Builders of injection moulding and die casting machines, and the shops that refit them, drive the hydraulic pump with a servo motor so that it turns only as fast as the oil is needed. They order from a catalogue, so a spare must bolt on without rework.

In each cycle the motor fills the mould at speed, then holds pressure at high torque while it barely turns, and reverses briefly. It hangs from the pump's bell housing with no other support. A flexible coupling passes torque only. The hall is hot, with oil mist and splashes. There is no cooling water, but 230 V is at hand for auxiliaries. The drive stands in a cabinet, reads any usual shaft sensor, and stops the motor by removing torque, so no brake is wanted. Cables arrive from the pump end.

| Need | Target or limit |
|---|---|
| Rated output | 118 N m to 1,500 rpm (18.5 kW), in a room of 40 °C |
| Peak torque; top speed | 310 N m; 2,000 rpm |
| Drive | 380 V three-phase, 45 A continuous, 150 A peak |
| Rotor inertia | at most 0.016 kg m² |
| Overall length, width, height | at most 620 × 270 × 340 mm, with shaft |
| Mass | at most 75 kg |
| Protection | IP65 for motor body and terminals |
| Bearings | 30,000 h without regreasing |
| Lifting | one point on each side, 650 N each |
| Pump housing | register 190 mm, spigot h7, at most 4 mm deep; four M10 on 215 mm |
| Shaft end | 42 k6 × 95 mm, key 12 × 8 × 80, M12 centre thread |
| Power cable | 18 to 24 mm across |
| Volume | 3,000 a year |
| Factory cost | at most 900 euros |

## Design

## What the pump cycle asks

Power is 118 N m × 157 rad/s = 18.5 kW. The hard phase is pressure holding: full current, full copper loss and almost no speed. Cooling must therefore not depend on the shaft.

The structure must carry 310 N m from the magnets to four M10 bolts: 310 / (4 × 0.1075 m) = 721 N on each. With 65 kg acting about 0.2 m out, the overhang adds some 375 N of pull on each upper bolt. Clamped M10 bolts of class 8.8 carry both: at 25 kN and a friction of 0.1, each holds 2,500 N.

## Choosing the machine and its cooling

| Choice | Taken | Rejected, and why |
|---|---|---|
| Rotor | buried magnets | Induction gives about half the gap stress. Active parts would grow from about 30 to 60 kg, which takes the whole motor to about 95 kg, over its limit. |
| Cooling | separate fan | Bare sides at the size limit give 0.57 m² × 12 W/m²K = 6.8 W/K. An estimated 1,560 W of loss would heat them by 229 K. A fan on the shaft stops during holding. |
| Air duct | four panels of one section | A single tube is 272 mm across its corners, needs a larger die, and cannot be pressed onto the housing's ribs. |
| Magnets | flat blocks | Surface arcs need shaped magnets and a band, which works against the cost aim. |

From the front come flange, front bearing, core, rear bearing, resolver and fan. The fan draws air through the rear cover and drives it forward between the housing's ribs and the panels' fins. The duct ends 75 mm behind the flange, which leaves an air outlet and room to reach the mounting bolts.

## Torque in the air gap

The rotor is 96 mm across and 215 mm long. Rated gap stress is 118 / (2π × 0.048² × 0.215) = 38 kPa, and 100 kPa at peak. Treated as a solid steel cylinder, the rotor has ½ × 12 kg × 0.048² = 0.0138 kg m². Eight holes and the empty ends of the magnet pockets roughly offset what the shaft's ends, discs and nut add.

Eight poles and 36 slots give 72 cogging steps a turn; 48 slots would give 48 stronger ones. Each of the 36 coils has seven turns of five 1.1 mm wires, so 39 A gives 39 / 4.75 = 8.2 A/mm². Estimated currents are 39 A rated and 130 A peak. Back EMF is estimated at 193 V per 1,000 rpm, or 386 V at 2,000. The drive must weaken the field there, so full torque is promised only to 1,500 rpm.

## Holding a steel core in a hot aluminium housing

The core is 170.09 mm in a 170 mm bore. A rise of 70 K opens the bore relative to the core by 170 × 11×10⁻⁶ × 70 = 0.13 mm, more than the 0.09 mm fit. The shrink fit alone would let go. Heat-conducting epoxy fills the joint, and four M6 dog-point screws key the core. Without the bond each takes 310 / (4 × 0.084 m) = 923 N, or 73 MPa of shear in its 4 mm tip and, 2 mm away at the root, 294 MPa of bending; 45H steel bears some 1,400 MPa.

Eight M6 screws pass the torque to the flange at 417 N each, held by friction: 9 kN of clamping at 0.1 holds 900 N.

## Shaft, bearings and sensor

The weakest shaft section is the keyed 42 mm end. Counting only the 37 mm circle under the keyway, peak torque gives 31 MPa, or 94 MPa with a threefold notch; tempered 42CrMo4 endures about 250 MPa. The key's side carries 14.8 kN over 2.5 × 68 mm, or 87 MPa; C45 yields above 300 MPa.

The rear 6308 bearing locates the rotor beside the resolver. The front 6211 floats against a 290 N wave spring, because housing and shaft grow apart by about 0.23 mm over the 296 mm between bearings. Loads, from the spring and a rotor under 20 kg, are far below their 42 and 46 kN ratings; grease temperature sets the life. Steel shields avoid the heat of rubbing seals, and the shaft seal keeps oil out.

A resolver suits this place because it has no electronics to cook.

## Pieces and how they are made

| Pieces | Material | Process and what it asks |
|---|---|---|
| Housing, panels | 6063-T6 | extruded; ribs, fins and screw ports run full length |
| Flange, rear shield | ductile iron | sand cast with 2° draft, then turned; bearing seats keep their fit when hot |
| Laminations | M400-50A | stamped from one strip, the rotor sheet from the stator's bore |
| Shaft | 42CrMo4 | turned, milled, seal track hardened, seats ground |
| Rotor end discs | 6061-T6 | turned |
| Terminal box, lid, resolver cover | A380 | die cast, with draft and even walls |
| Retainer, lugs | S355 | laser cut; retainer also turned |
| Rear cover; fan plate | DC01; DX51D | laser cut flat |
| Inlet ring | DC01 | spun |
| Nut strips | S235 | sawn, tapped |
| Rating plate | 5052-H32 | laser cut |
| Gaskets; lead seal | foam; FKM | die cut; moulded |

Bearings, magnets, winding materials, resolver, fan, shaft seal, O-rings, glands and terminals are bought.

## Crossing the air duct with cables

The phase leads, resolver cable and sensor leads rise through one rubber seal into the terminal box. Three 10 mm² leads end at M6 studs. Both M32 glands face the shaft end, one for power and one for the fan. A 17-pin socket takes resolver and PT100. An earth post stands on a bare face of the housing and is linked to the box.

A thermostat in the winding starts the 230 V, 53 W fan at 85 °C. The fan needs about 0.1 N m, and its motor gives 0.15.

## Building and servicing it

1. Wind and impregnate the core, lower the hot housing over it, and run in the lock screws.
2. Draw the leads through their seal.
3. Shrink the rotor core onto the shaft, magnetise and balance it, and add rear bearing and shield.
4. Guide the rotor in from the rear; fit front bearing, flange and shaft seal.
5. Set the resolver to zero and close its cover.
6. Screw on the panels, bedded in heat-conducting paste.
7. Fit fan unit, terminal box, lid and lugs.

Eight rear screws release the fan unit, and a cable loop lets it come out far enough to unplug.

## Check against the brief

The model that follows still lacks four changes named here: the lugs' new place, the spigot's corrected diameter, the 105 °C fan capacitor and the reducing insert for the fan's gland; all four hold up its release.

| Target | Verdict |
|---|---|
| 118 N m at 1,500 rpm, 40 °C | to be tested, also while barely turning; at an estimated 30 W/K, 1,560 / 30 = 52 K, so the housing reaches about 92 °C |
| 310 N m peak | structure met; motor torque to be tested |
| 2,000 rpm | to be tested, with field weakening |
| 45 / 150 A at 380 V | to be tested; estimate 39 / 130 A |
| Inertia | met, about 0.014 of 0.016 kg m² |
| Size | met, 553 × 243 × 307 mm over screws and lugs, within 620 × 270 × 340 mm |
| Mass | estimated 65 kg; to be weighed |
| IP65 | to be tested |
| 30,000 h of grease | to be tested; estimate 45,000 h at the hotter front bearing |
| Lifting | met in strength; 650 N gives 6.4 MPa beside the lug's eye, 38 MPa where a sling leaning 20° bends it over the panel's edge (S355 yields at 355 MPa), and 163 N on each of the four nearest M3 panel screws. The motor hangs tail-down, as its centre of mass lies behind the lugs, and slings must stay within 20° of upright to clear the terminal box. Hung askew, it can swing and trap a hand at the pump, so the lugs must move rearward along their slots until their eyes stand over the centre of mass; the sling angle must then be worked out anew, past the signal socket too |
| Pump and shaft interfaces | met, except that the spigot's tolerance band reaches 0.003 mm above h7; spigot 3.5 mm deep. Its band must be centred on 189.977 mm instead of 189.98, as 189.977 + 0.023 = 190.000 mm |
| Power cable, from pump end | met; gland takes 18 to 24 mm |
| 3,000 a year | processes chosen for it; capacity to be tested |
| 900 euros | not costed, which must be done before release; served by the shared lamination strip, one panel die and flat magnets |

Weak spots remain. The fan room is open to oil mist, and only the body and box are sealed; the fan's maker must say whether it stands the mist. The fan's capacitor is rated for 85 °C but sits above a housing at about 92 °C; a 105 °C type must replace it. The core's size scatter can use up the whole shrink fit even when cold, so the bond and lock screws are essential. The fan's thin cord needs a reducing insert in its gland, still to be added to the parts. The 190 mm spigot will not enter a pump housing bored to the common 180 mm register; the buyer must be asked whether he has such pumps.

design.py (build123d, millimetres) builds the pieces and their assembly, and ends with product, the parts list, where each made piece names the folder of its shop programs. Its other words: bodies: what moves as one, the first standing still; joins: how the copies of a body hold; joints: a tree, each at 0 in the pose drawn; cables: drawn only; order: each copy with the way it comes from, and how far; show: about six seconds of the product at work; stands: false if it is held, hung or bolted down; mounted: what a wall, door or bench holds; yearly: how many are made in a year; spec: the ratings, loads, sizes and flows of such a product; drives: what moves each axis; tolerances: datums, sizes and fits that matter, by piece. Part 1 of 3:

FILE: design.py
"""Fan-cooled permanent magnet servo motor: 18.5 kW, 118 N m at 1,500 rpm, 8 poles, 380 V, flange mounted."""

import math
from functools import cache

from build123d import *


# Places along the motor (_X) count from the mounting face rearward; heights (_V) count from the shaft's axis.
# Outlines are lists of corners, (a, b) or (a, b, radius). Round pieces are drawn about their own z, which lies along x.

# ---- Screws: thread: (pitch, clearance hole, head diameter, key)
METRIC = {3: (0.5, 3.4, 5.5, 2.5), 4: (0.7, 4.5, 7, 3), 5: (0.8, 5.5, 8.5, 4), 6: (1, 6.6, 10, 5), 8: (1.25, 9, 13, 6), 12: (1.75, 13.5, 18, 10)}
WASHER = {5: (5.3, 10, 1), 6: (6.4, 12, 1.6)}  # ISO 7089: bore, outside, thickness
LOCK_WASHER, SPRING_WASHER = (6.4, 11, 0.7), (6.1, 11.8, 1.6)  # DIN 6798 A and DIN 127 B, pressed flat
BONDED_SEAL = (5.7, 9, 1)
DRILL_ANGLE = 140
ORING_CORD, ORING_DEPTH, ORING_WIDTH, ORING_LAND = 2.5, 1.95, 3.4, 3.6
ORING_RAMP, ORING_RAMP_L = 0.8, 2.2  # a 20 degree lead-in whose mouth is wider than the fitted ring
GASKET_T, GASKET_GAP = 2, 1.4  # closed-cell foam, free and squeezed down to the cast stops

# ---- Flange
FLANGE_W, FLANGE_T, FLANGE_D, FLANGE_BREAK = 195, 18.5, 256, 0.5
PILOT_D, PILOT_H, PILOT_BORE = 190 - 0.02, 3.5, 160
MOUNT_PCD, MOUNT_HOLE = 215, 12  # IEC 60072 bolt circle; ISO 273 coarse holes for M10
TIE_U, TIE_V = 52, 77  # the eight housing screws
TIE_CBORE, TIE_CBORE_DEPTH = 11.5, 7
EYE_THREAD, EYE_SHANK, EYE_TAP, EYE_DRILL, EYE_SINK_D = 8, 15, 17, 20, 9.5  # JIS B1168 M8
EYE_TURN = 108  # how the eye bolt stands when tight
RECESS_X = 2  # the face inside the pilot lies behind the shaft's shoulder, so that a coupling hub runs clear
SEAL_BORE, SEAL_D, SEAL_W, SEAL_X = 55, 72, 8, 3.5  # DIN 3760 AS
SPIGOT_H, SPIGOT_BORE = 9, 156  # both end shields
SPIGOT_PLAY = 0.07
FLANGE_BOSS_D, FLANGE_FLOOR = 114, 16
SAND_DRAFT = 2

# ---- Bearings: bore, outside, width, ball, balls (ISO 15)
# The rear one, next to the resolver, locates the rotor; the front one floats against the wave spring.
FRONT_BEARING, FRONT_BEARING_X = (55, 100, 21, 14.3, 10), 16
REAR_BEARING, REAR_BEARING_X = (40, 90, 23, 15.1, 8), 311
REAR_CIRCLIP = (37.5, 1.75, 1.85, 4.4, 6)  # DIN 471: groove, thickness, groove width, ring width, lug
WAVES, WAVE_D, WAVE_BORE, WAVE_T, WAVE_H = 4, 99, 88, 0.9, 3
WAVE_PRESS = 0.2  # drawn this far into each seat; it is really 5.4 high when free
RETAINER_D, RETAINER_W, RETAINER_BORE, RETAINER_T, RETAINER_PCD = 118, 102, 80, 5.5, 104
RETAINER_PILOT_D, RETAINER_PILOT_H = REAR_BEARING[1] - 0.15, 2
RETAINER_NIP = 0.25  # the plate stays this far off the boss, so that its pilot clamps the outer ring
RETAINER_X = REAR_BEARING_X - RETAINER_PILOT_H - RETAINER_T

# ---- Housing
HOUSING_END_X = 326
HOUSING_L = HOUSING_END_X - FLANGE_T
BARREL_D, RIB_V = 180, 97
STATOR_SEAT, STATOR_STOP_D, FRONT_REGISTER_L = 170, 169, 11
GRIP_D, GRIP_L = 219, 120  # the rib tips at the rear are turned true to the bore, and hold the housing while its front is bored
PAD_U, SCREW_RIB_U, EDGE_RIB_U, TIE_BOSS_U = 8.5, (22.5, 39.5), (49.5, 54), 57.5
CHANNEL_V = 89
ROW_U, ROW_X = 28, (120, 180, 240, 300)  # the shroud's screws
ROW_GROOVE_W, ROW_GROOVE_V = 5, 94
ROW_TAP, ROW_DRILL = 7, 9.5
TIE_TAP = 17
LEAD_X, LEAD_HOLE, LEAD_SEAT_D, LEAD_SEAT_V = 301, 30, 38, 88

# ---- Stator and rotor
SHEET_T, SHEETS, STACK_X = 0.5, 430, 56
STACK_L = SHEET_T * SHEETS
STACK_END_X = STACK_X + STACK_L
STATOR_D, STATOR_BORE = STATOR_SEAT + 0.09, 98  # a bonded shrink fit: the housing goes on at 120 C, over class H heat-conducting epoxy
LOCK_THREAD, LOCK_L, LOCK_DOG_D, LOCK_DOG_L, LOCK_KEY = 6, 12, 4, 3, 3  # ISO 4028: four dog points key the core to the housing, which outgrows it when hot
LOCK_X, LOCK_NOTCH_W, LOCK_NOTCH_R = STACK_X + STACK_L / 2, LOCK_DOG_D + 0.2, 83
SLOTS, TOOTH_W, SLOT_MOUTH, SLOT_NECK_R, SLOT_TOP_R, SLOT_FLOOR_R, SLOT_CORNER_R = 36, 4.6, 2.4, 49.8, 50.8, 75.5, 2.5
WELDS, WELD_START, WELD_NOTCH_D, WELD_NOTCH_R = 6, 15, 5, 86.3
LINER_T, LINER_CUFF, WEDGE_T, WEDGE_LAP = 0.25, 3, 0.5, 4.5
LAYER_R, SEPARATOR_LAP, SEPARATOR_CUFF = 65.5, 3, 8  # between the two coil sides of a slot
COIL_GROUPS, PAPER_L = 24, 20
COIL_BORE_R, COIL_R, COIL_NECK_L, COIL_END_L = 52.5, 81, 4, 25  # 3 mm or more of air lies between the coil ends and any metal but the core
COIL_FACE_X = STACK_END_X + COIL_END_L  # every lead leaves by this face, into the room under the lead seal
ROTOR_D, ROTOR_BORE, POLES = 96, 52, 8
MAGNET_W, MAGNET_T, MAGNET_R, MAGNETS_IN_ROW, GLUE_GAP = 27, 5, 41.8, 5, 0.08
MAGNET_PITCH = STACK_L / MAGNETS_IN_ROW
MAGNET_L = MAGNET_PITCH - 0.2  # the end discs clamp the sheets, not the magnets
ROTOR_HOLE_D, ROTOR_HOLE_R = 9, 33
DISC_D, DISC_T, DISC_BORE = 94, 8, ROTOR_BORE + 0.15
ROTOR_NUT = (50, 70, 11, 6, 2.5)  # DIN 981 KM10: thread, outside, width, slot width, slot depth
RESOLVER_NUT = (15, 25, 5, 4, 2)  # DIN 981 KM2

# ---- Shaft
SHAFT_D, SHAFT_L = 42.01, 95  # IEC 60072 shaft end 42 k6
KEY, KEY_X, KEYWAY_DEPTH, KEYWAY_ROOT_R = (12, 8, 80), -50, 5, 0.381  # DIN 6885 A; the root stays under the key's smallest chamfer
KEYWAY_FIT = 0.04  # P9
ROTOR_KEY, ROTOR_KEY_X = (10, 8, 110), STACK_X + STACK_L / 2  # DIN 6885 A
RESOLVER_KEY, RESOLVER_KEYWAY_DEPTH = (3, 3, 14), 1.8  # DIN 6885 A, in line with the core's key: it clocks the resolver to the magnets
TRACK_D, TRACK_MOUTH_D, TRACK_RAMP_L = SEAL_BORE - 0.15, 51.3, 3  # DIN 3760 track (h11) and lead-in; the bearing passes clear over it
END_THREAD, END_TAP, END_DRILL, END_CONE_D = 12, 28, 37, 18.5  # DIN 332 D
TAIL_CONE_D = 6.7
COLLAR_D, CORE_SEAT_D, NUT_END_X, SHOULDER_D = 66, ROTOR_BORE + 0.06, 291, 47.5  # the core is shrunk on
SEAT_FIT = 0.01  # bearing seats are k6
TAIL_X, TAIL_END_X, TAIL_SHOULDER_D = 339, 370, 24

# ---- Rear shield and resolver
SHIELD_T, SHIELD_EAR_R, SHIELD_FLOOR, SHIELD_BOSS_D = 11, 7, -2, 104
REGISTER_D, REGISTER_H = 136, SHIELD_T + SPIGOT_H
SHIELD_PASSAGE_D, CIRCLIP_ROOM = 46, 3
WIRE_HOLE_D, WIRE_HOLE_R, SLEEVE_BORE = 12, 59, 11  # the resolver's plug passes through the sleeve
RESOLVER_X, RESOLVER_D, RESOLVER_L, RESOLVER_BORE, RESOLVER_GAP_D = 341, 52.4, 22, 17, 30
RESOLVER_RIM_D, RESOLVER_RIM_T, CLAMP_R, CLAMP_D = 56, 2.5, 31.5, 11
RESOLVER_PLUG, RESOLVER_PLUG_X, RESOLVER_PLUG_V = (8, 6, 10), RESOLVER_X + 15, 27
CAP_D, CAP_T, CAP_PCD, CAP_H, CAP_WALL = 164, 4, 154, 38, 3
CAP_X = HOUSING_END_X + SHIELD_T

# ---- Shroud
SHROUD_X, SHROUD_L, SHROUD_V, CHAMFER_U = 93.5, 356, 109, 81
SHROUD_END_X = SHROUD_X + SHROUD_L
SKIN_T, SEAM_GAP, TONGUE_W, FIN_T = 4, 0.8, 4.2, 2
FINS = [(3, 99), (8.5, 98), (13.5, 93), (18.5, 93), (42, 94)]  # place, tip
CORNER_FINS = [(63.5, 70.5), (69.5, 72.5), (75.5, 79)]
PANEL_GROOVE_W, PANEL_GROOVE_V, PANEL_CBORE = 4, 104.5, 6.35
SLOT_U, SLOT_MOUTH_W, SLOT_W, SLOT_LIP_V, SLOT_FLOOR_V = 72, 8, 13.6, 106, 95.5
BLOCK_U, BLOCK_W = 51, 9  # carries the terminal box
PORT_U, PORT_V, PORT_SLIT, PORT_WAIST_D, PORT_TAP = 84, 94, 2.2, 6, 16
LEAD_WINDOW = (42, 42.6, 6.5)
FAN_WINDOW_X, FAN_WINDOW_U, FAN_WINDOW = 307, 47.5, (26, 19, 6.5)
RATING_X, RATING_U, RATING, RATING_T = 400, 48, (64, 29, 2), 0.61
RIVET_D, RIVET_HOLE, RIVET_GRID = 2, 2.3, (57, 21.6)
AXIS_Z = SHROUD_V

# ---- Lifting lugs
LUG_X, LUG_W, LUG_TOP_W, LUG_T = 159, 60, 29, 4.76
LUG_FOOT, LUG_WAIST, LUG_TOP, LUG_EYE_Z, LUG_EYE_D, LUG_PITCH = -11, 7, 60, 44, 17, 39  # from the T-slot's middle
STRIP_W, STRIP_T = 12, 8
PLUG_L, PLUG_NIP = 10, 0.6

# ---- Fan and rear cover
COVER_T, COVER_HOLE = 2.66, 6.5  # the holes allow for the extrusions' scatter
VENT_RADII, VENT_W, VENT_SPOKES, VENT_WEB = (15, 23, 31, 39, 47, 55, 63), 5.5, 6, 5
STANDOFF_U, STANDOFF_V, STANDOFF_L, STANDOFF_AF = 82, 50, 65, 8
FAN_X = SHROUD_END_X - STANDOFF_L
FAN_PLATE_T, FAN_PLATE_D, FAN_ARM_W, FAN_PCD = 2.66, 176, 15, 58  # the plate covers the back of the impeller, and keeps the cable from it
FAN_D, FAN_BLADES, FAN_EYE_D, FAN_FOOT_D, FAN_BACK, FAN_H = 175, 7, 125, 72, 9, 59
INLET_T, INLET_THROAT_D, INLET_H, INLET_BEND_R, INLET_D = 0.91, 118, 10, 6, 158
CONNECTOR_V, CONNECTOR_D, CONNECTOR_L, CONNECTOR_TIE_U = -67, 16, 80, 20
FAN_LEAD_U, LEAD_TIE_V, LEAD_SLOT_V, LEAD_SLOT = 56, -17, -34, (10, 22, 3)  # the fan's own lead is tied down, and passes through the plate
CABLE_TIE_W, CABLE_TIE_T, CABLE_TIE_HOLE = 2.5, 1, 3.5
CLIP_W, CLIP_T, CLIP_REACH = 8, 0.8, 8.5
LOOP_X, LOOP_R = 360, 72  # the fan cable's slack lies round the resolver cover

# ---- Terminal box and lid, drawn from the middle of the box's foot
BOX_X, BOX_V = 239, SHROUD_V + GASKET_GAP
BOX_L, BOX_W, BOX_R, BOX_H = 194, 142, 9, 72
WALL, RIM_H, FOOT_CHAMFER, DRAFT, CORE_DRAFT = 3, 5.5, 5.5, 1, 1.5
SEAM_Z, SEAM_ANGLE, CAST_R, RIM_ROOT_R = 45, 15, 1, 0.55
FRONT_PAD = [(-54, BOX_H), (-52, 9, 14), (52, 9, 14), (54, BOX_H)]
SIDE_PAD = [(-79, BOX_H), (-77, 9, 14), (-34, 9, 14), (-32, 33, 3), (-17, 35, 7), (-16, BOX_H)]
GLAND_U, GLAND_Z, GLAND_THREAD, GLAND_SEAT_D, GLAND_SEAT_X = 29.5, 36.5, 32, 48, -95.8  # EN 60423 M32 x 1.5
SOCKET_X, SOCKET_Z, SOCKET_THREAD, SOCKET_SEAT_D, SOCKET_SEAT_U = -54, 38, 20, 30, 69.9  # EN 60423 M20 x 1.5; the lifting lug slides under its plug
SIGNAL_PLUG = (10, 6, 10)
LID_TOP, LID_CHAMFER, LID_BODY = 88, (8, 6.4), (-96.2, 94, 69.6)
LID_SCREWS = [(-87, 62, 78), (82.5, 61, 32.5)]  # x, y, seat
LID_SCREW_L, EAR_REACH = 20, 7
LID_STOP_D, BOX_STOP_D = 7.5, 10  # the screws clamp metal on metal
SPOT_D, SPOT_DEPTH = 7.938, 3  # level counterbores in the sloping rim take the lid's stops, and locate it
EAR_POCKETS = [(-86.3, 60.9, 3.8, 52), (82.5, 59.6, 3.8, 7)]  # x, y, radius, depth: cored from below
FRONT_NOTCH, REAR_NOTCH = (-73, 51, 11, 16), (70, 50, 7, DRAFT)  # x, y, radius, lean
FOOT_L, FOOT_W = 174, 122
BOX_SCREW_X = (-70, 45)
BOSS_Z, EARTH_Z = 15, 19  # the seats of all that is screwed into the box; the two earth seats are milled and left bare
BOARD_X, BOARD, BOARD_PITCH, BOARD_SCREW_U, STUD_SEAT = 8, (36, 100, 12), 26, 45, 16  # the supply's cores fan out in the 73 mm before their lugs
STRIP_AT, STRIP_WIRE_Z, STRIP_SCREW_Z = (-40, 34), 3.9, 7.4
CAPACITOR_AT, CAPACITOR, CAPACITOR_EAR = (50, -33), (37, 26, 15), 24.5
EARTH_AT, EARTH_TURN = (76, 24), 118  # the fan's earth
POST_X, POST_U, POST_D, POST_L, POST_STUD, POST_TAP, POST_AF = -35, -32, 12, 35, 10, 12, 10  # the earth post stands in a rib of the housing
POST_SEAT_D, POST_SEAT_V, POST_SEAT_TAP, POST_SEAT_DRILL = 20, BOX_V + EARTH_Z - POST_L - LOCK_WASHER[2], 11, 12.5  # a bare spot face with a blind hole
POST_HOLE, POST_WINDOW_D = 20, 24  # in the box's floor and in the top panel
LINK_PITCH, LINK_W, LINK_T, LINK_HOLE = 28, 12, 1.5, 7  # from the earth post to the box
GROMMET_AT, GROMMET_HOLE = (64, 46.3), 10
PHASE_D, SIGNAL_D, FAN_CABLE_D, CORE_D = 6.5, 4, 5, 1.8
LEAD_HOLES = [(8.7, 0, SIGNAL_D), (7.6, 6.3, SIGNAL_D), (-1, 8.7, PHASE_D), (-1, 0, PHASE_D), (-1, -8.7, PHASE_D), (7.6, -6.3, SIGNAL_D)]  # resolver, thermostat (two leads), U, V, W, PT100

# ---- Terminal strip
TERMINAL_STRIP_POLES = 4  # poles
TERMINAL_STRIP_PITCH = 10  # pitch
TERMINAL_STRIP_L = 39  # length
TERMINAL_STRIP_W = 19  # width, along the wires
TERMINAL_STRIP_H = 15.5  # height
TERMINAL_STRIP_HOLE = 3.2  # fixing hole between poles
TERMINAL_STRIP_TUBE = 5.4  # brass tube diameter
TERMINAL_STRIP_BORE = 3.5  # wire hole
TERMINAL_STRIP_SCREW = 3  # clamp screw thread
TERMINAL_STRIP_HEAD = 4.8  # clamp screw's head, slotted, held in its shaft
TERMINAL_STRIP_SY = 4.8  # screws from the middle, along the wires

UP = (Align.CENTER, Align.CENTER, Align.MIN)
DOWN = (Align.CENTER, Align.CENTER, Align.MAX)


def polar(r, degrees):
    return r * math.cos(math.radians(degrees)), r * math.sin(math.radians(degrees))


def mirrored(half):
    """A whole outline from its half on the positive side."""
    return [*half, *[(-a, *rest) for a, *rest in reversed(half) if a]]


def outline(corners):
    with BuildSketch() as flat:
        Polygon(*[c[:2] for c in corners], align=None)
        for radius in sorted({c[2] for c in corners if len(c) > 2}):
            spots = [c[:2] for c in corners if c[2:] == (radius,)]
            fillet([v for v in flat.vertices() if any(math.dist(s, (v.X, v.Y)) < 1e-6 for s in spots)], radius)
    return flat.sketch


def core_d(thread):
    return round(thread - METRIC[thread][0], 1)


def tapped(thread, tap, drill):
    """A blind tapped hole, from z = 0 down."""
    r = core_d(thread) / 2
    point = r / math.tan(math.radians(DRILL_ANGLE / 2))
    with BuildPart() as hole:
        with BuildSketch(Plane.XZ):
            Polygon((0, 0), (0, -drill - point), (r, -drill), (r, -tap), (thread / 2, -tap), (thread / 2, 0), align=None)
        revolve(axis=Axis.Z)
    return hole.part


def spigot(d, foot, way):
    """A spigot for a bore of d, with its O-ring groove, from its foot to its chamfered end."""
    r = (d - SPIGOT_PLAY) / 2
    groove = d / 2 - ORING_DEPTH
    steps = [(r, 0), (r, ORING_LAND), (groove, ORING_LAND), (groove, ORING_LAND + ORING_WIDTH), (r, ORING_LAND + ORING_WIDTH), (r, SPIGOT_H - 0.6), (r - 0.6, SPIGOT_H)]
    return [(a, foot + way * b) for a, b in steps]


LEAN = math.tan(math.radians(SAND_DRAFT))
TIES = [(a * u, b * v) for u, v in ((TIE_U, TIE_V), (TIE_V, TIE_U)) for a in (1, -1) for b in (1, -1)]
MOUNTS = [polar(MOUNT_PCD / 2, 45 + 90 * k) for k in range(4)]
RETAINER_SCREWS = [polar(RETAINER_PCD / 2, 45 + 90 * k) for k in range(4)]
CAP_SCREWS = [polar(CAP_PCD / 2, 90 + 90 * k) for k in range(4)]
CAP_JACKS = [polar(CAP_PCD / 2, 45 + 180 * k) for k in range(2)]
CLAMPS = [polar(CLAMP_R, 30 + 120 * k) for k in range(3)]
FAN_SCREWS = [polar(FAN_PCD / 2, 45 + 90 * k) for k in range(4)]
STANDOFFS = [(a * STANDOFF_U, b * STANDOFF_V) for a in (1, -1) for b in (1, -1)]
PORTS = [(a * u, b * v) for u, v in ((PORT_U, PORT_V), (PORT_V, PORT_U)) for a in (1, -1) for b in (1, -1)]
RIVETS = [(a * RIVET_GRID[0] / 2, b * RIVET_GRID[1] / 2) for a in (1, -1) for b in (1, -1)]
BOX_SCREWS = [(x, side * BLOCK_U) for x in BOX_SCREW_X for side in (1, -1)]
POLE_ANGLES = [360 / POLES * (k + 0.5) for k in range(POLES)]


# ---------------------------------------------------------------- Flange, housing, rear shield

FLANGE_BOSS_H, SPRING_X = FRONT_BEARING_X + FRONT_BEARING[2], FRONT_BEARING_X - WAVE_H
FLANGE_SEAT_R = FRONT_BEARING[1] / 2 + 0.01  # H7: the outer ring floats
FLANGE_FRONT = [(SEAL_D / 2 - 2, SEAL_X + SEAL_W), (SEAL_D / 2, SEAL_X + SEAL_W), (SEAL_D / 2, RECESS_X + 1.5), (SEAL_D / 2 + 0.6, RECESS_X), (PILOT_BORE / 2, RECESS_X),
                (PILOT_BORE / 2 + 1, -PILOT_H)]
FLANGE_PILOT = [(PILOT_D / 2 - 0.6, -PILOT_H), (PILOT_D / 2, 0.6 - PILOT_H), (PILOT_D / 2, 0), (FLANGE_D / 2, 0)]
FLANGE_POCKET = [(SPIGOT_BORE / 2, FLANGE_T + SPIGOT_H), (SPIGOT_BORE / 2 - (FLANGE_T + SPIGOT_H - FLANGE_FLOOR) * LEAN, FLANGE_FLOOR, 3),
                 (FLANGE_BOSS_D / 2 + (FLANGE_BOSS_H - FLANGE_FLOOR) * LEAN, FLANGE_FLOOR, 3), (FLANGE_BOSS_D / 2, FLANGE_BOSS_H)]
FLANGE_SEAT = [(FLANGE_SEAT_R + 0.6, FLANGE_BOSS_H), (FLANGE_SEAT_R, FLANGE_BOSS_H - 0.6), (FLANGE_SEAT_R, SPRING_X), (SEAL_D / 2 - 2, SPRING_X)]
EYE_SIDES = [(0, 1), (1, 0), (-1, 0)]


def flange_outline():
    """A square with turned corners."""
    with BuildSketch() as face:
        Circle(FLANGE_D / 2)
        Rectangle(FLANGE_W, FLANGE_W, mode=Mode.INTERSECT)
    return face.sketch


def make_flange():
    with BuildPart() as flange:
        with BuildSketch(Plane.XZ):
            add(outline([*FLANGE_FRONT, *FLANGE_PILOT, (FLANGE_D / 2, FLANGE_T), *spigot(STATOR_SEAT, FLANGE_T, 1), *FLANGE_POCKET, *FLANGE_SEAT]))
        revolve(axis=Axis.Z)
        Box(FLANGE_W, FLANGE_W, FLANGE_W, mode=Mode.INTERSECT)
        rims = [face.outer_wire() for face in flange.faces().filter_by(Plane.XY) if face.bounding_box().size.X > PILOT_D]
        chamfer([edge for rim in rims for edge in rim.edges()], FLANGE_BREAK)
        with Locations(*MOUNTS):
            Hole(MOUNT_HOLE / 2)
        with Locations(*[(u, v, TIE_CBORE_DEPTH) for u, v in TIES]):
            Hole(METRIC[6][1] / 2)
            Cylinder(TIE_CBORE / 2, TIE_CBORE_DEPTH + PILOT_H, align=DOWN, mode=Mode.SUBTRACT)
        with Locations(*[Plane((a * FLANGE_W / 2, b * FLANGE_W / 2, FLANGE_T / 2), z_dir=(a, b, 0)) for a, b in EYE_SIDES]):
            add(tapped(EYE_THREAD, EYE_TAP, EYE_DRILL), mode=Mode.SUBTRACT)
            Cone(1, EYE_SINK_D / 2, EYE_SINK_D / 2 - 1, align=DOWN, mode=Mode.SUBTRACT)
    return flange.part


def housing_section():
    """The extrusion's outside: a barrel with a pad and two ribbed screw bosses on each side."""
    left, right = ROW_U - ROW_GROOVE_W / 2, ROW_U + ROW_GROOVE_W / 2
    pad = [(PAD_U, 80), (PAD_U, RIB_V, 1)]
    boss = [(SCREW_RIB_U[0], 60), (TIE_BOSS_U, 60), (TIE_BOSS_U, RIB_V - 3.5, 2), (EDGE_RIB_U[1], RIB_V - 3.5, 0.5), (EDGE_RIB_U[1], RIB_V, 1), (EDGE_RIB_U[0], RIB_V, 1),
            (EDGE_RIB_U[0], CHANNEL_V, 2), (SCREW_RIB_U[1], CHANNEL_V, 2), (SCREW_RIB_U[1], RIB_V, 1), (right, RIB_V, 0.5), (right, ROW_GROOVE_V, 0.5),
            (left, ROW_GROOVE_V, 0.5), (left, RIB_V, 0.5), (SCREW_RIB_U[0], RIB_V, 1)]
    with BuildSketch() as section:
        Circle(BARREL_D / 2)
        with PolarLocations(0, 4):
            add(outline(mirrored(pad)))
            add(outline(boss))
            add(outline([(-u, *rest) for u, *rest in boss]))
        fillet([v for v in section.vertices() if abs(math.hypot(v.X, v.Y) - BARREL_D / 2) < 1e-3 and min(abs(v.X), abs(v.Y)) > 1], 1.5)
    return section.sketch


STOP_Z = STACK_X - FLANGE_T
HOUSING_FRONT = [(STATOR_SEAT / 2 + ORING_RAMP, 0), (STATOR_SEAT / 2, ORING_RAMP_L), (STATOR_SEAT / 2, FRONT_REGISTER_L), (STATOR_STOP_D / 2, FRONT_REGISTER_L + 2), (STATOR_STOP_D / 2, STOP_Z)]
HOUSING_REAR = [(STATOR_SEAT / 2 + ORING_RAMP, HOUSING_L), (STATOR_SEAT / 2, HOUSING_L - ORING_RAMP_L), (STATOR_SEAT / 2, STOP_Z)]
HOUSING_GRIP = [(GRIP_D / 2, HOUSING_L), (GRIP_D / 2, HOUSING_L - GRIP_L), (GRIP_D / 2 + 2, HOUSING_L - GRIP_L - 2)]


def make_housing():
    with BuildPart() as housing:
        with BuildSketch():
            add(housing_section())
            with Locations(*TIES):
                Circle(core_d(6) / 2, mode=Mode.SUBTRACT)  # screw ports
        extrude(amount=HOUSING_L)
        with BuildSketch(Plane.XZ):
            Polygon((0, 0), *HOUSING_FRONT, *HOUSING_REAR[::-1], (0, HOUSING_L), align=None)
            Polygon(*HOUSING_GRIP, (HOUSING_GRIP[-1][0], HOUSING_L), align=None)
        revolve(axis=Axis.Z, mode=Mode.SUBTRACT)
        with Locations(*[(u, v, z) for u, v in TIES for z in (0, HOUSING_L - TIE_TAP)]):
            Cylinder(3, TIE_TAP, align=UP, mode=Mode.SUBTRACT)
        with PolarLocations(0, 4):
            with Locations(*[Plane((side * ROW_U, ROW_GROOVE_V, x - FLANGE_T), z_dir=(0, 1, 0)) for x in ROW_X for side in (1, -1)]):
                add(tapped(3, ROW_TAP, ROW_DRILL), mode=Mode.SUBTRACT)
            with Locations(Plane((0, RIB_V, LOCK_X - FLANGE_T), z_dir=(0, 1, 0))):
                Hole(LOCK_THREAD / 2, RIB_V - LOCK_NOTCH_R)
        with Locations(Plane((0, LEAD_SEAT_V, LEAD_X - FLANGE_T), z_dir=(0, 1, 0))):
            Cylinder(LEAD_SEAT_D / 2, 20, align=UP, mode=Mode.SUBTRACT)
            Cylinder(LEAD_HOLE / 2, 20, mode=Mode.SUBTRACT)
        with Locations(Plane((POST_U, POST_SEAT_V, BOX_X + POST_X - FLANGE_T), z_dir=(0, 1, 0))):
            Cylinder(POST_SEAT_D / 2, 10, align=UP, mode=Mode.SUBTRACT)
            add(tapped(6, POST_SEAT_TAP, POST_SEAT_DRILL), mode=Mode.SUBTRACT)
    return housing.part


SHIELD_BOSS_Z = RETAINER_X + RETAINER_T + RETAINER_NIP - HOUSING_END_X
SHIELD_SHOULDER_Z = REAR_BEARING_X + REAR_BEARING[2] - HOUSING_END_X
SHIELD_RELIEF_Z = SHIELD_SHOULDER_Z + CIRCLIP_ROOM
SHIELD_SEAT_R = REAR_BEARING[1] / 2 + 0.01  # H7
SHIELD_SEAT = [(SHIELD_SEAT_R + 0.6, SHIELD_BOSS_Z), (SHIELD_SEAT_R, SHIELD_BOSS_Z + 0.6), (SHIELD_SEAT_R, SHIELD_SHOULDER_Z), (RETAINER_BORE / 2, SHIELD_SHOULDER_Z),
               (RETAINER_BORE / 2, SHIELD_RELIEF_Z), (SHIELD_PASSAGE_D / 2, SHIELD_RELIEF_Z)]
RESOLVER_SEAT_R = RESOLVER_D / 2 + 0.02
RESOLVER_SEAT = [(RESOLVER_SEAT_R + 0.4, REGISTER_H), (RESOLVER_SEAT_R, REGISTER_H - 0.4), (RESOLVER_SEAT_R, RESOLVER_X - HOUSING_END_X - 0.5), (SHIELD_PASSAGE_D / 2, RESOLVER_X - HOUSING_END_X - 0.5)]
SHIELD_POCKET = [(SPIGOT_BORE / 2, -SPIGOT_H), (SPIGOT_BORE / 2 - (SPIGOT_H + SHIELD_FLOOR) * LEAN, SHIELD_FLOOR, 3)]
CAP_TAP, CAP_DRILL = 9, 10.5


def shield_section():
    """The barrel's circle with an ear for each screw; the air passes between the ears."""
    with BuildSketch() as section:
        Circle(BARREL_D / 2)
        with Locations(*TIES):
            Circle(SHIELD_EAR_R)
        fillet([v for v in section.vertices() if any(abs(math.dist(t, (v.X, v.Y)) - SHIELD_EAR_R) < 1e-3 for t in TIES) and math.hypot(v.X, v.Y) < BARREL_D / 2 + 1e-3], 4)
    return section.sketch


def shield_boss(stock=0):
    """The bearing's boss with a lug for each screw of the retainer, blended into a piece of the floor."""
    hub, lug, height = SHIELD_BOSS_D / 2, (RETAINER_D - RETAINER_PCD) / 2, SHIELD_FLOOR - SHIELD_BOSS_Z
    with BuildPart() as boss:
        with Locations((0, 0, SHIELD_FLOOR)):
            Cone(hub - stock * LEAN, hub + height * LEAN, height + stock, align=DOWN)
            with PolarLocations(RETAINER_PCD / 2, 4, start_angle=45):
                Cone(lug - stock * LEAN, lug + height * LEAN, height + stock, rotation=(0, 0, 180), align=DOWN)
        fillet(sharp_edges(boss.part, hollow=True), 5)
        with Locations((0, 0, SHIELD_FLOOR)):
            Cylinder(REGISTER_D / 2, SHIELD_T / 2, align=UP)
        fillet(sharp_edges(boss.part, hollow=True), 3)
    return boss.part


def make_rear_shield():
    with BuildPart() as shield:
        extrude(shield_section(), amount=SHIELD_T, taper=SAND_DRAFT)
        with BuildSketch(Plane.XZ):
            add(outline([*spigot(STATOR_SEAT, 0, -1), *SHIELD_POCKET, (0, SHIELD_FLOOR), (0, REGISTER_H), *spigot(REGISTER_D, SHIELD_T, 1)[::-1]]))
        revolve(axis=Axis.Z)
        add(shield_boss())
        with BuildSketch(Plane.XZ):
            Polygon((0, SHIELD_BOSS_Z), *SHIELD_SEAT, *RESOLVER_SEAT[::-1], (0, REGISTER_H), align=None)
        revolve(axis=Axis.Z, mode=Mode.SUBTRACT)
        with Locations(*TIES):
            Hole(METRIC[6][1] / 2)
        with Locations(*RETAINER_SCREWS):
            Hole(METRIC[5][1] / 2)
        with Locations(*CLAMPS):
            Hole(1.5)
        with Locations((0, WIRE_HOLE_R)):
            Hole(WIRE_HOLE_D / 2)
        with Locations(*[(u, v, SHIELD_T) for u, v in CAP_SCREWS]):
            add(tapped(4, CAP_TAP, CAP_DRILL), mode=Mode.SUBTRACT)
    return shield.part


RETAINER_H = RETAINER_T + RETAINER_PILOT_H
RETAINER_PILOT = [(RETAINER_PILOT_D / 2 - 0.3, RETAINER_H), (RETAINER_PILOT_D / 2, RETAINER_H - 0.3), (RETAINER_PILOT_D / 2, RETAINER_T)]


def retainer_outline():
    """The flats leave a way for the leads."""
    with BuildSketch() as face:
        Circle(RETAINER_D / 2)
        Rectangle(RETAINER_W, RETAINER_W, mode=Mode.INTERSECT)
    return face.sketch


def make_bearing_retainer():
    with BuildPart() as retainer:
        extrude(retainer_outline(), amount=RETAINER_T)
        with BuildSketch(Plane.XZ):
            Polygon((0, RETAINER_T), *RETAINER_PILOT[::-1], (0, RETAINER_H), align=None)
        revolve(axis=Axis.Z)
        Hole(RETAINER_BORE / 2)
        with Locations(*RETAINER_SCREWS):
            Hole(2.5)  # M5
    return retainer.part


CAP_BORE_H = SPIGOT_H + 0.5
CAP_BORE = [(REGISTER_D / 2 + ORING_RAMP, 0), (REGISTER_D / 2, ORING_RAMP_L), (REGISTER_D / 2, CAP_BORE_H), (REGISTER_D / 2 - 0.8, CAP_BORE_H)]
CAP_INSIDE = [(REGISTER_D / 2 - 1, CAP_BORE_H + 4, 4), (REGISTER_D / 2 - 1 - (CAP_H - CAP_WALL - CAP_BORE_H - 4), CAP_H - CAP_WALL, 4), (0, CAP_H - CAP_WALL)]
CAP_OUTSIDE = [(0, CAP_H), (CAP_INSIDE[1][0] + 1.3, CAP_H, 7), (REGISTER_D / 2 + 2.6, CAP_BORE_H + 4.7, 7), (REGISTER_D / 2 + 3, CAP_T, 1.2), (CAP_D / 2 - 0.2, CAP_T, 1)]


def make_resolver_cover():
    with BuildPart() as cover:
        with BuildSketch(Plane.XZ):
            add(outline([*CAP_BORE, *CAP_INSIDE, *CAP_OUTSIDE, (CAP_D / 2, 0)]))  # the cone leads the air outward
        revolve(axis=Axis.Z)
        with Locations(*CAP_SCREWS):
            Hole(METRIC[4][1] / 2)
        with Locations(*CAP_JACKS):
            Hole(2)  # M4: two of the cover's own screws jack it off its O-ring
    return cover.part


# ---------------------------------------------------------------- Stator


def slot_half_width(r):
    half = math.radians(180 / SLOTS)
    return r * math.tan(half) - TOOTH_W / 2 / math.cos(half)


def slot_room(inner, inset):
    """The slot on +x from the radius inner outward, smaller by inset on its flanks and floor."""
    outer, corner = SLOT_FLOOR_R - inset, SLOT_CORNER_R - inset
    a, b = slot_half_width(inner) - inset, slot_half_width(outer) - inset
    return [(inner, -a), (outer, -b, corner), (outer, b, corner), (inner, a)]


STATOR_SLOT = [(STATOR_BORE / 2 - 1, -SLOT_MOUTH / 2), (SLOT_NECK_R, -SLOT_MOUTH / 2), *slot_room(SLOT_TOP_R, 0), (SLOT_NECK_R, SLOT_MOUTH / 2), (STATOR_BORE / 2 - 1, SLOT_MOUTH / 2)]
WELD_NOTCHES = [polar(WELD_NOTCH_R, WELD_START + 360 / WELDS * k) for k in range(WELDS)]
LOCK_NOTCH = mirrored([(LOCK_NOTCH_W / 2, LOCK_NOTCH_R, 0.3), (LOCK_NOTCH_W / 2, STATOR_D / 2 + 0.5)])


def make_stator_lamination():
    with BuildPart() as sheet:
        with BuildSketch():
            Circle(STATOR_D / 2)
            Circle(STATOR_BORE / 2, mode=Mode.SUBTRACT)
            with PolarLocations(0, SLOTS):
                add(outline(STATOR_SLOT), mode=Mode.SUBTRACT)
            with Locations(*WELD_NOTCHES):
                Circle(WELD_NOTCH_D / 2, mode=Mode.SUBTRACT)  # the stack's TIG seams lie in these
            with PolarLocations(0, 4):
                add(outline(LOCK_NOTCH), mode=Mode.SUBTRACT)
        extrude(amount=SHEET_T)
    return sheet.part


def make_slot_liners():
    with BuildPart() as liners:
        with BuildSketch(Plane.XY.offset(-LINER_CUFF)):
            with PolarLocations(0, SLOTS):
                add(outline(slot_room(SLOT_TOP_R, 0.01)))
                add(outline(slot_room(SLOT_TOP_R - 1, LINER_T)), mode=Mode.SUBTRACT)
        extrude(amount=STACK_L + 2 * LINER_CUFF)
    return liners.part


def slot_channels(r, thickness, lap, cuff):
    """A folded strip across each slot at the radius r, whose legs lap the liner."""
    half = [(a, slot_half_width(a) - LINER_T - inset) for a, inset in ((r, 0), (r + lap, 0), (r + lap, thickness), (r + thickness, thickness))]
    with BuildPart() as channels:
        with BuildSketch(Plane.XY.offset(-cuff)):
            with PolarLocations(0, SLOTS):
                Polygon(*[(a, -b) for a, b in half], *half[::-1], align=None)
        extrude(amount=STACK_L + 2 * cuff)
    return channels.part


def make_slot_wedges():
    return slot_channels(SLOT_TOP_R, WEDGE_T, WEDGE_LAP, LINER_CUFF)


def make_layer_separators():
    return slot_channels(LAYER_R, LINER_T, SEPARATOR_LAP, SEPARATOR_CUFF)


def coil_end_sections():
    corners = ((COIL_BORE_R, COIL_NECK_L, 2), (COIL_R, COIL_NECK_L, 5), (COIL_R, COIL_END_L, 8), (67, COIL_END_L, 4), (COIL_BORE_R, COIL_END_L - 16, 4))
    return [outline([(r, start + way * z, radius) for r, z, radius in corners]) for start, way in ((0, -1), (STACK_L, 1))]


@cache
def paper_sheets():
    """In each coil end a collar that laps the separators and parts the crossing layers, and a flap between each two coil groups."""
    with BuildPart() as sheets:
        with BuildSketch(Plane.XY.offset(-PAPER_L), Plane.XY.offset(STACK_L + COIL_NECK_L)):
            RegularPolygon(LAYER_R, SLOTS, major_radius=False, rotation=180 / SLOTS)
            RegularPolygon(LAYER_R - LINER_T, SLOTS, major_radius=False, rotation=180 / SLOTS, mode=Mode.SUBTRACT)
            with PolarLocations((COIL_BORE_R + COIL_R) / 2, COIL_GROUPS):
                Rectangle(COIL_R - COIL_BORE_R + 4, LINER_T)
        extrude(amount=PAPER_L - COIL_NECK_L)
    return sheets.part


def make_phase_papers():
    """Those of one coil end; they really follow the slant of the coils out to their noses"""
    with BuildPart() as papers:
        add(paper_sheets())
        with BuildSketch(Plane.XZ):
            add(coil_end_sections()[0])
        revolve(axis=Axis.Z, mode=Mode.INTERSECT)
    return papers.part


SENSOR_V, SENSOR_L, THERMOSTAT_W = 70, 16, 7  # both lie along the shaft in the rear coil ends, in line with their holes in the lead seal


def sensor_seat(hole):
    """Where a sensor lies in the stator's coordinates."""
    return Pos(hole[1], SENSOR_V, STACK_L + COIL_END_L)


def make_stator_winding():
    """Thirty-six coils of seven turns, five wires in hand, double layer, star connected; drawn as the room that they fill"""
    with BuildPart() as winding:
        with BuildSketch(Plane.XY.offset(-SEPARATOR_CUFF)):
            with PolarLocations(0, SLOTS):
                add(outline(slot_room(SLOT_TOP_R + WEDGE_T, LINER_T)))
        extrude(amount=STACK_L + 2 * SEPARATOR_CUFF)
        with BuildSketch(Plane.XZ):
            add(coil_end_sections())
        revolve(axis=Axis.Z)
        for insulation in (slot_channels(SLOT_TOP_R, WEDGE_T, WEDGE_LAP, COIL_END_L), make_layer_separators(), paper_sheets()):  # the wedges slide in under the coil ends
            add(insulation, mode=Mode.SUBTRACT)
        with Locations(sensor_seat(LEAD_HOLES[1])):
            Box(SIGNAL_D, THERMOSTAT_W, 2 * SENSOR_L, mode=Mode.SUBTRACT)
        with Locations(sensor_seat(LEAD_HOLES[5])):
            Cylinder(SIGNAL_D / 2, 2 * SENSOR_L, mode=Mode.SUBTRACT)
    return winding.part


def make_coil_lacing():
    with BuildPart() as loop:
        with BuildSketch(Plane.XZ):
            add(coil_end_sections())
            offset(amount=0.8)
            add(coil_end_sections(), mode=Mode.SUBTRACT)
        revolve(axis=Axis.Z, revolution_arc=2)
    with BuildPart() as lacing:
        with PolarLocations(0, 12, start_angle=14):
            add(loop.part)
    return lacing.part


def make_pt100():
    with BuildPart() as sensor:
        Cylinder(SIGNAL_D / 2, SENSOR_L, align=DOWN)
    return sensor.part


def make_fan_thermostat():
    with BuildPart() as switch:
        Box(SIGNAL_D, THERMOSTAT_W, SENSOR_L, align=DOWN)
        fillet(switch.edges().filter_by(Axis.Z), 1)
    return switch.part


# ---------------------------------------------------------------- Rotor


def magnet_pocket():
    """The pocket on +x: room for the magnet, a stop at each edge, and beyond it a flux barrier."""
    inner, outer, edge = MAGNET_R - MAGNET_T / 2 - GLUE_GAP, MAGNET_R + MAGNET_T / 2 + GLUE_GAP, MAGNET_W / 2 + GLUE_GAP
    half = [(inner, edge), (inner + 1.2, edge), (inner + 1.2, edge + 2, 0.6), (outer - 0.7, edge + 3.3, 0.6), (outer, edge + 1, 0.6)]
    return [(a, -b, *rest) for a, b, *rest in half] + half[::-1]


ROTOR_KEYWAY_R = ROTOR_BORE / 2 + ROTOR_KEY[1] - KEYWAY_DEPTH + 0.3
ROTOR_KEYWAY = mirrored([(ROTOR_KEY[0] / 2 + 0.01, ROTOR_BORE / 2 - 3), (ROTOR_KEY[0] / 2 + 0.01, ROTOR_KEYWAY_R, 0.4)])


def make_rotor_lamination():
    with BuildPart() as sheet:
        with BuildSketch():
            Circle(ROTOR_D / 2)
            Circle(ROTOR_BORE / 2, mode=Mode.SUBTRACT)
            add(outline(ROTOR_KEYWAY), mode=Mode.SUBTRACT)
            with PolarLocations(0, POLES, start_angle=POLE_ANGLES[0]):
                add(outline(magnet_pocket()), mode=Mode.SUBTRACT)
            with PolarLocations(ROTOR_HOLE_R, POLES, start_angle=POLE_ANGLES[0]):
                Circle(ROTOR_HOLE_D / 2, mode=Mode.SUBTRACT)  # less inertia
        extrude(amount=SHEET_T)
    return sheet.part


def make_rotor_magnet():
    with BuildPart() as magnet:
        Box(MAGNET_T, MAGNET_W, MAGNET_L, align=UP)
        chamfer(magnet.edges().filter_by(Axis.Z), 0.3)
    return magnet.part


DISC_OUTSIDE = [(DISC_D / 2 - 0.5, DISC_T), (DISC_D / 2, DISC_T - 0.5), (DISC_D / 2, 0.5), (DISC_D / 2 - 0.5, 0)]
DISC_INSIDE = [(DISC_BORE / 2 + 1, DISC_T), (DISC_BORE / 2, DISC_T - 1), (DISC_BORE / 2, 1), (DISC_BORE / 2 + 1, 0)]


def make_rotor_end_disc():
    with BuildPart() as disc:
        with BuildSketch(Plane.XZ):
            Polygon(*DISC_OUTSIDE, *DISC_INSIDE[::-1], align=None)
        revolve(axis=Axis.Z)
    return disc.part


COLLAR_X, COLLAR_END_X, NUT_X = FRONT_BEARING_X + FRONT_BEARING[2], STACK_X - DISC_T, STACK_END_X + DISC_T
FRONT_SEAT_R, REAR_SEAT_R = (FRONT_BEARING[0] + SEAT_FIT) / 2, (REAR_BEARING[0] + SEAT_FIT) / 2
REAR_CIRCLIP_X, RESOLVER_END_X = REAR_BEARING_X + REAR_BEARING[2], RESOLVER_X + RESOLVER_L
RESOLVER_SHAFT_R, RESOLVER_KEY_X = RESOLVER_BORE / 2 - 0.005, RESOLVER_X + RESOLVER_L / 2  # g6
CIRCLIP_GROOVE = (REAR_CIRCLIP[0], REAR_CIRCLIP_X, REAR_CIRCLIP_X + REAR_CIRCLIP[2])  # diameter, from, to
TAIL_RELIEF, NUT_RELIEF = (RESOLVER_NUT[0] - 1.6, RESOLVER_END_X - 1.5, RESOLVER_END_X + 0.5), (ROTOR_NUT[0] - 2.3, NUT_X - 2.5, NUT_X + 0.5)


def front_seats(stock=0):
    """The shaft end, the seal's track and the front bearing's seat; stock is what is left for grinding."""
    end, track, seat = SHAFT_D / 2, TRACK_D / 2 + stock, FRONT_SEAT_R + stock
    return [(end - 1, -SHAFT_L), (end + stock, 1 + stock - SHAFT_L), (end + stock, 0, 1.6), (TRACK_MOUTH_D / 2 + stock, 0), (track, TRACK_RAMP_L), (track, FRONT_BEARING_X - 1.5),
            (seat, FRONT_BEARING_X - 0.5), (seat, COLLAR_X, 1), (COLLAR_D / 2 - 0.5, COLLAR_X)]


def resolver_seat(stock=0):
    seat = RESOLVER_SHAFT_R
    return [(seat - 0.5, TAIL_RELIEF[1]), (seat + stock, TAIL_RELIEF[1] - 0.5 - stock), (seat + stock, RESOLVER_X, 0.5), (TAIL_SHOULDER_D / 2, RESOLVER_X)]


def rear_seat(stock=0):
    return [(REAR_SEAT_R - 1, TAIL_X), (REAR_SEAT_R + stock, TAIL_X - 1 - stock), (REAR_SEAT_R + stock, REAR_BEARING_X, 1), (SHOULDER_D / 2, REAR_BEARING_X)]


def core_seat(stock=0):
    seat = CORE_SEAT_D / 2
    return [(seat - 0.6, NUT_RELIEF[1]), (seat + stock, NUT_RELIEF[1] - 1 - stock), (seat + stock, COLLAR_END_X, 0.8), (COLLAR_D / 2 - 0.5, COLLAR_END_X)]


def shaft_front(stock=0):
    """From the drive end to the collar."""
    return [*front_seats(stock), (COLLAR_D / 2, COLLAR_X + 0.5)]


def shaft_rear(stock=0):
    """From the tail to the collar."""
    tail, nut = RESOLVER_NUT[0] / 2, ROTOR_NUT[0] / 2
    return [(tail - 0.8, TAIL_END_X), (tail, TAIL_END_X - 0.8), (tail, TAIL_RELIEF[1]), *resolver_seat(stock),
            (TAIL_SHOULDER_D / 2, TAIL_X, 0.5), *rear_seat(stock), (SHOULDER_D / 2, NUT_END_X + 1.2), (nut, NUT_END_X), (nut, NUT_RELIEF[1]),
            *core_seat(stock), (COLLAR_D / 2, COLLAR_END_X - 0.5)]


KEYWAYS = [(KEY[0] - KEYWAY_FIT, KEY[2], KEY_X, SHAFT_D), (ROTOR_KEY[0], ROTOR_KEY[2], ROTOR_KEY_X, CORE_SEAT_D)]  # width, length, place, the shaft's diameter


def make_shaft():
    with BuildPart() as shaft:
        with BuildSketch(Plane.XZ):
            add(outline([(0, -SHAFT_L), *shaft_front(), *shaft_rear()[::-1], (0, TAIL_END_X)]))
            for d, start, end in [CIRCLIP_GROOVE, TAIL_RELIEF, NUT_RELIEF]:
                Polygon((d / 2, start), (d / 2 + 5, start), (d / 2 + 5, end), (d / 2, end), align=None, mode=Mode.SUBTRACT)
            for d, z, way in ((END_CONE_D, -SHAFT_L, 1), (TAIL_CONE_D, TAIL_END_X, -1)):
                Polygon((0, z), (d / 2, z), (0, z + way * d / 2 / math.tan(math.radians(30))), align=None, mode=Mode.SUBTRACT)  # centres
        revolve(axis=Axis.Z)
        with Locations(Plane((0, 0, -SHAFT_L), z_dir=(0, 0, -1))):
            add(tapped(END_THREAD, END_TAP, END_DRILL), mode=Mode.SUBTRACT)
        for width, length, x, d in KEYWAYS:
            with BuildSketch(Plane((0, d / 2 - KEYWAY_DEPTH, x), x_dir=(0, 0, 1), z_dir=(0, 1, 0))):
                SlotOverall(length, width)
            extrude(amount=2 * KEYWAY_DEPTH, mode=Mode.SUBTRACT)
            fillet(shaft.edges(Select.LAST).group_by(Axis.Y)[0], KEYWAY_ROOT_R)
        with BuildSketch(Plane((0, RESOLVER_SHAFT_R - RESOLVER_KEYWAY_DEPTH, RESOLVER_KEY_X), x_dir=(0, 0, 1), z_dir=(0, 1, 0))):
            SlotOverall(RESOLVER_KEY[2], RESOLVER_KEY[0])
        extrude(amount=RESOLVER_KEY[1], mode=Mode.SUBTRACT)
    return shaft.part


# ---------------------------------------------------------------- Shroud


def fin(u, tip, root):
    """A fin with a rounded tip, passed from outside to inside."""
    return [(u + FIN_T / 2, root, 1), (u + FIN_T / 2, tip, 0.9), (u - FIN_T / 2, tip, 0.9), (u - FIN_T / 2, root, 1)]

@cache
def panel_section():
    """One side of the shroud, at its place above the axis. Four of them meet in mitres on the diagonals."""
    under, gap = SHROUD_V - SKIN_T, SEAM_GAP / math.sqrt(2)
    corner, web = (SHROUD_V + CHAMFER_U) / 2, SLOT_FLOOR_V - 3.5
    groove, mouth, slot, tongue = PANEL_GROOVE_W / 2, SLOT_MOUTH_W / 2, SLOT_W / 2, TONGUE_W / 2
    outside = [(1, SHROUD_V - 0.8), (1.8, SHROUD_V),
               (ROW_U - groove, SHROUD_V, 0.5), (ROW_U - groove, PANEL_GROOVE_V, 0.4), (ROW_U + groove, PANEL_GROOVE_V, 0.4), (ROW_U + groove, SHROUD_V, 0.5),
               (SLOT_U - mouth, SHROUD_V, 0.5), (SLOT_U - mouth, SLOT_LIP_V, 0.4), (SLOT_U - slot, SLOT_LIP_V, 0.4), (SLOT_U - slot, SLOT_FLOOR_V, 0.9),
               (SLOT_U + slot, SLOT_FLOOR_V, 0.9), (SLOT_U + slot, SLOT_LIP_V, 0.4), (SLOT_U + mouth, SLOT_LIP_V, 0.4), (SLOT_U + mouth, SHROUD_V, 0.5),
               (CHAMFER_U, SHROUD_V, 1), (corner - gap / 2, corner + gap / 2, 0.4), (85 - gap / 2, 85 + gap / 2, 0.4), (78.5, web, 1)]
    corner_fins = [c for u, tip in CORNER_FINS[::-1] for c in fin(u, tip, web)][:-1]
    arch = [(CORNER_FINS[0][0] - FIN_T / 2, under, 3), (BLOCK_U + BLOCK_W / 2, under, 3)]
    block = [(BLOCK_U + BLOCK_W / 2, RIB_V + 0.3, 1), (BLOCK_U - BLOCK_W / 2, RIB_V + 0.3, 1), (BLOCK_U - BLOCK_W / 2, under, 1)]
    half_boss = [(5.3, under, 1), (5.3, RIB_V, 1), (tongue, RIB_V), (tongue, RIB_V - 1.5, 0.5)]
    boss = [(ROW_U + u, *rest) for u, *rest in mirrored(half_boss)]
    inside = [*corner_fins, *arch, *block, *fin(*FINS[-1], under), *boss, *[c for u, tip in FINS[-2::-1] for c in fin(u, tip, under)]]
    waist = (PORT_U + PORT_V) / 2
    with BuildSketch() as section:
        add(outline(mirrored([tuple(c) for c in outside + inside])))
        for side in (1, -1):
            with Locations((side * PORT_U, PORT_V)):
                Circle(core_d(5) / 2, mode=Mode.SUBTRACT)  # screw port
            with Locations((side * waist, waist)):
                Circle(PORT_WAIST_D / 2, mode=Mode.SUBTRACT)
                Rectangle(math.sqrt(2) * (PORT_V - PORT_U), PORT_SLIT, rotation=-side * 45, mode=Mode.SUBTRACT)
    return section.sketch


def on_panel(u, x, v=SHROUD_V):
    return Plane((u, v, x - SHROUD_X), x_dir=(0, 0, 1), z_dir=(0, 1, 0))


@cache
def make_shroud_panel():
    with BuildPart() as panel:
        extrude(panel_section(), amount=SHROUD_L)
        with Locations(*[on_panel(side * ROW_U, x, PANEL_GROOVE_V) for x in ROW_X for side in (1, -1)]):
            Hole(METRIC[3][1] / 2, 20)
            Cylinder(PANEL_CBORE / 2, 10, align=UP, mode=Mode.SUBTRACT)
        with Locations(*[(side * PORT_U, PORT_V, SHROUD_L) for side in (1, -1)]):
            Cylinder(2.5, PORT_TAP, align=DOWN, mode=Mode.SUBTRACT)
    return panel.part


def make_top_panel():
    with BuildPart() as panel:
        add(make_shroud_panel())
        with Locations(*[on_panel(u, BOX_X + x) for x, u in BOX_SCREWS]):
            Hole(2.5, 20)
        with Locations(on_panel(POST_U, BOX_X + POST_X)):
            Hole(POST_WINDOW_D / 2, 20)
        for u, x, window in ((0, LEAD_X, LEAD_WINDOW), (FAN_WINDOW_U, FAN_WINDOW_X, FAN_WINDOW)):
            with BuildSketch(on_panel(u, x)):
                RectangleRounded(*window)
            extrude(amount=-20, mode=Mode.SUBTRACT)
    return panel.part


def make_far_panel():
    with BuildPart() as panel:
        add(make_shroud_panel())
        with Locations(*[on_panel(b - RATING_U, RATING_X + a) for a, b in RIVETS]):
            Hole(RIVET_D / 2, SKIN_T + 1)
    return panel.part


def make_rating_plate():
    with BuildPart() as plate:
        with BuildSketch():
            RectangleRounded(*RATING)
            with Locations(*RIVETS):
                Circle(RIVET_HOLE / 2, mode=Mode.SUBTRACT)
        extrude(amount=RATING_T)
    return plate.part


LUG_OUTLINE = mirrored([(LUG_W / 2, LUG_FOOT, 2), (LUG_W / 2, LUG_WAIST, 5), (LUG_TOP_W / 2, LUG_TOP, 3)])
LUG_HOLES = [(-LUG_PITCH / 2, 0), (LUG_PITCH / 2, 0)]


def make_lifting_lug():
    with BuildPart() as lug:
        with BuildSketch():
            add(outline(LUG_OUTLINE))
            with Locations((0, LUG_EYE_Z)):
                Circle(LUG_EYE_D / 2, mode=Mode.SUBTRACT)
            with Locations(*LUG_HOLES):
                Circle(METRIC[6][1] / 2, mode=Mode.SUBTRACT)
        extrude(amount=LUG_T)
    return lug.part


def make_nut_strip():
    with BuildPart() as strip:
        Box(LUG_W, STRIP_W, STRIP_T)
        with Locations(*LUG_HOLES):
            Hole(3)
    return strip.part


COVER_OUTLINE = mirrored([(CHAMFER_U, -SHROUD_V, 1), (SHROUD_V, -CHAMFER_U, 1), (SHROUD_V, CHAMFER_U, 1), (CHAMFER_U, SHROUD_V, 1)])
VENTS = [(r, 360 / VENT_SPOKES * k + end, 360 / VENT_SPOKES - 2 * end)  # radius, start, sweep
         for r in VENT_RADII for end in [math.degrees((VENT_W + VENT_WEB) / 2 / r)] for k in range(VENT_SPOKES)]


def cover_face():
    with BuildSketch() as face:
        add(outline(COVER_OUTLINE))
        for r, start, sweep in VENTS:
            SlotArc(Edge.make_circle(r, start_angle=start, end_angle=start + sweep), VENT_W, mode=Mode.SUBTRACT)
        with Locations(*STANDOFFS):
            Circle(METRIC[5][1] / 2, mode=Mode.SUBTRACT)
        with Locations(*PORTS):
            Circle(COVER_HOLE / 2, mode=Mode.SUBTRACT)
    return face.sketch


def make_rear_cover():
    with BuildPart() as cover:
        extrude(cover_face(), amount=COVER_T)
    return cover.part


INLET_LIP = 3  # by which it is clamped for spinning
INLET_INSIDE = [(INLET_THROAT_D / 2 - INLET_LIP, INLET_T), (INLET_THROAT_D / 2, INLET_T, 1.5), (INLET_THROAT_D / 2 + 1, INLET_H, INLET_BEND_R), (INLET_D / 2, INLET_H)]


def make_inlet_ring():
    (lip, _), (throat, _, tight), (mouth, high, wide), (rim, _) = INLET_INSIDE
    with BuildPart() as ring:
        with BuildSketch(Plane.XZ):
            add(outline([*INLET_INSIDE, (rim, high - INLET_T), (mouth + INLET_T * 0.91, high - INLET_T, wide - INLET_T), (throat + INLET_T * 0.91, 0, tight + INLET_T), (lip, 0)]))
        revolve(axis=Axis.Z)
    return ring.part


LEAD_ROOM = FAN_CABLE_D + 0.2
CABLE_TIE_HOLES = [*[(FAN_LEAD_U + side * (LEAD_ROOM + CABLE_TIE_T) / 2, LEAD_TIE_V) for side in (1, -1)],
                   *[(end * CONNECTOR_TIE_U, CONNECTOR_V + side * (CONNECTOR_D + CABLE_TIE_T) / 2) for end in (1, -1) for side in (1, -1)]]


def make_fan_plate():
    with BuildPart() as plate:
        with BuildSketch() as face:
            Circle(FAN_PLATE_D / 2)
            for side in (1, -1):
                SlotCenterToCenter(2 * math.hypot(STANDOFF_U, STANDOFF_V), FAN_ARM_W, rotation=side * math.degrees(math.atan2(STANDOFF_V, STANDOFF_U)))
            fillet([v for v in face.vertices() if abs(math.hypot(v.X, v.Y) - FAN_PLATE_D / 2) < 1e-3 and abs(v.Y) > 1], 5)
            with Locations((FAN_LEAD_U, LEAD_SLOT_V)):
                RectangleRounded(*LEAD_SLOT, mode=Mode.SUBTRACT)
            with Locations(*CABLE_TIE_HOLES):
                Circle(CABLE_TIE_HOLE / 2, mode=Mode.SUBTRACT)
            with Locations(*STANDOFFS):
                Circle(METRIC[5][1] / 2, mode=Mode.SUBTRACT)
            with Locations(*FAN_SCREWS):
                Circle(METRIC[4][1] / 2, mode=Mode.SUBTRACT)
        extrude(amount=FAN_PLATE_T)
    return plate.part


# ---------------------------------------------------------------- Terminal box and lid

SEAM = Plane((0, 0, SEAM_Z), x_dir=(math.cos(math.radians(SEAM_ANGLE)), 0, -math.sin(math.radians(SEAM_ANGLE))), z_dir=(math.sin(math.radians(SEAM_ANGLE)), 0, math.cos(math.radians(SEAM_ANGLE))))
LID_SEAM = SEAM.offset(GASKET_GAP)
LID_FOOT = 18  # the lid's draft starts here
LID_HOLES = [(x, side * y, seat) for x, y, seat in LID_SCREWS for side in (1, -1)]
BOSSES = [(BOARD_X, BOARD_SCREW_U, 5), (BOARD_X, -BOARD_SCREW_U, 5), (*EARTH_AT, 6), (CAPACITOR_AT[0] + CAPACITOR_EAR, CAPACITOR_AT[1], 4),
          (STRIP_AT[0], STRIP_AT[1] + TERMINAL_STRIP_PITCH, 3), (STRIP_AT[0], STRIP_AT[1] - TERMINAL_STRIP_PITCH, 3), (POST_X, POST_U + LINK_PITCH, 6)]  # x, y, thread
FLOOR_HOLES = [*[(x, y, METRIC[5][1]) for x, y in BOX_SCREWS], (LEAD_X - BOX_X, 0, LEAD_HOLE), (*GROMMET_AT, GROMMET_HOLE), (POST_X, POST_U, POST_HOLE)]


def seam_z(x):
    return SEAM_Z - x * math.tan(math.radians(SEAM_ANGLE))


def boss_thread(thread):
    """Top, tapped depth and drilled depth of a boss; those with M6 are the earth seats."""
    return (EARTH_Z, 14, 15.5) if thread == 6 else (BOSS_Z, 10, 11.5)
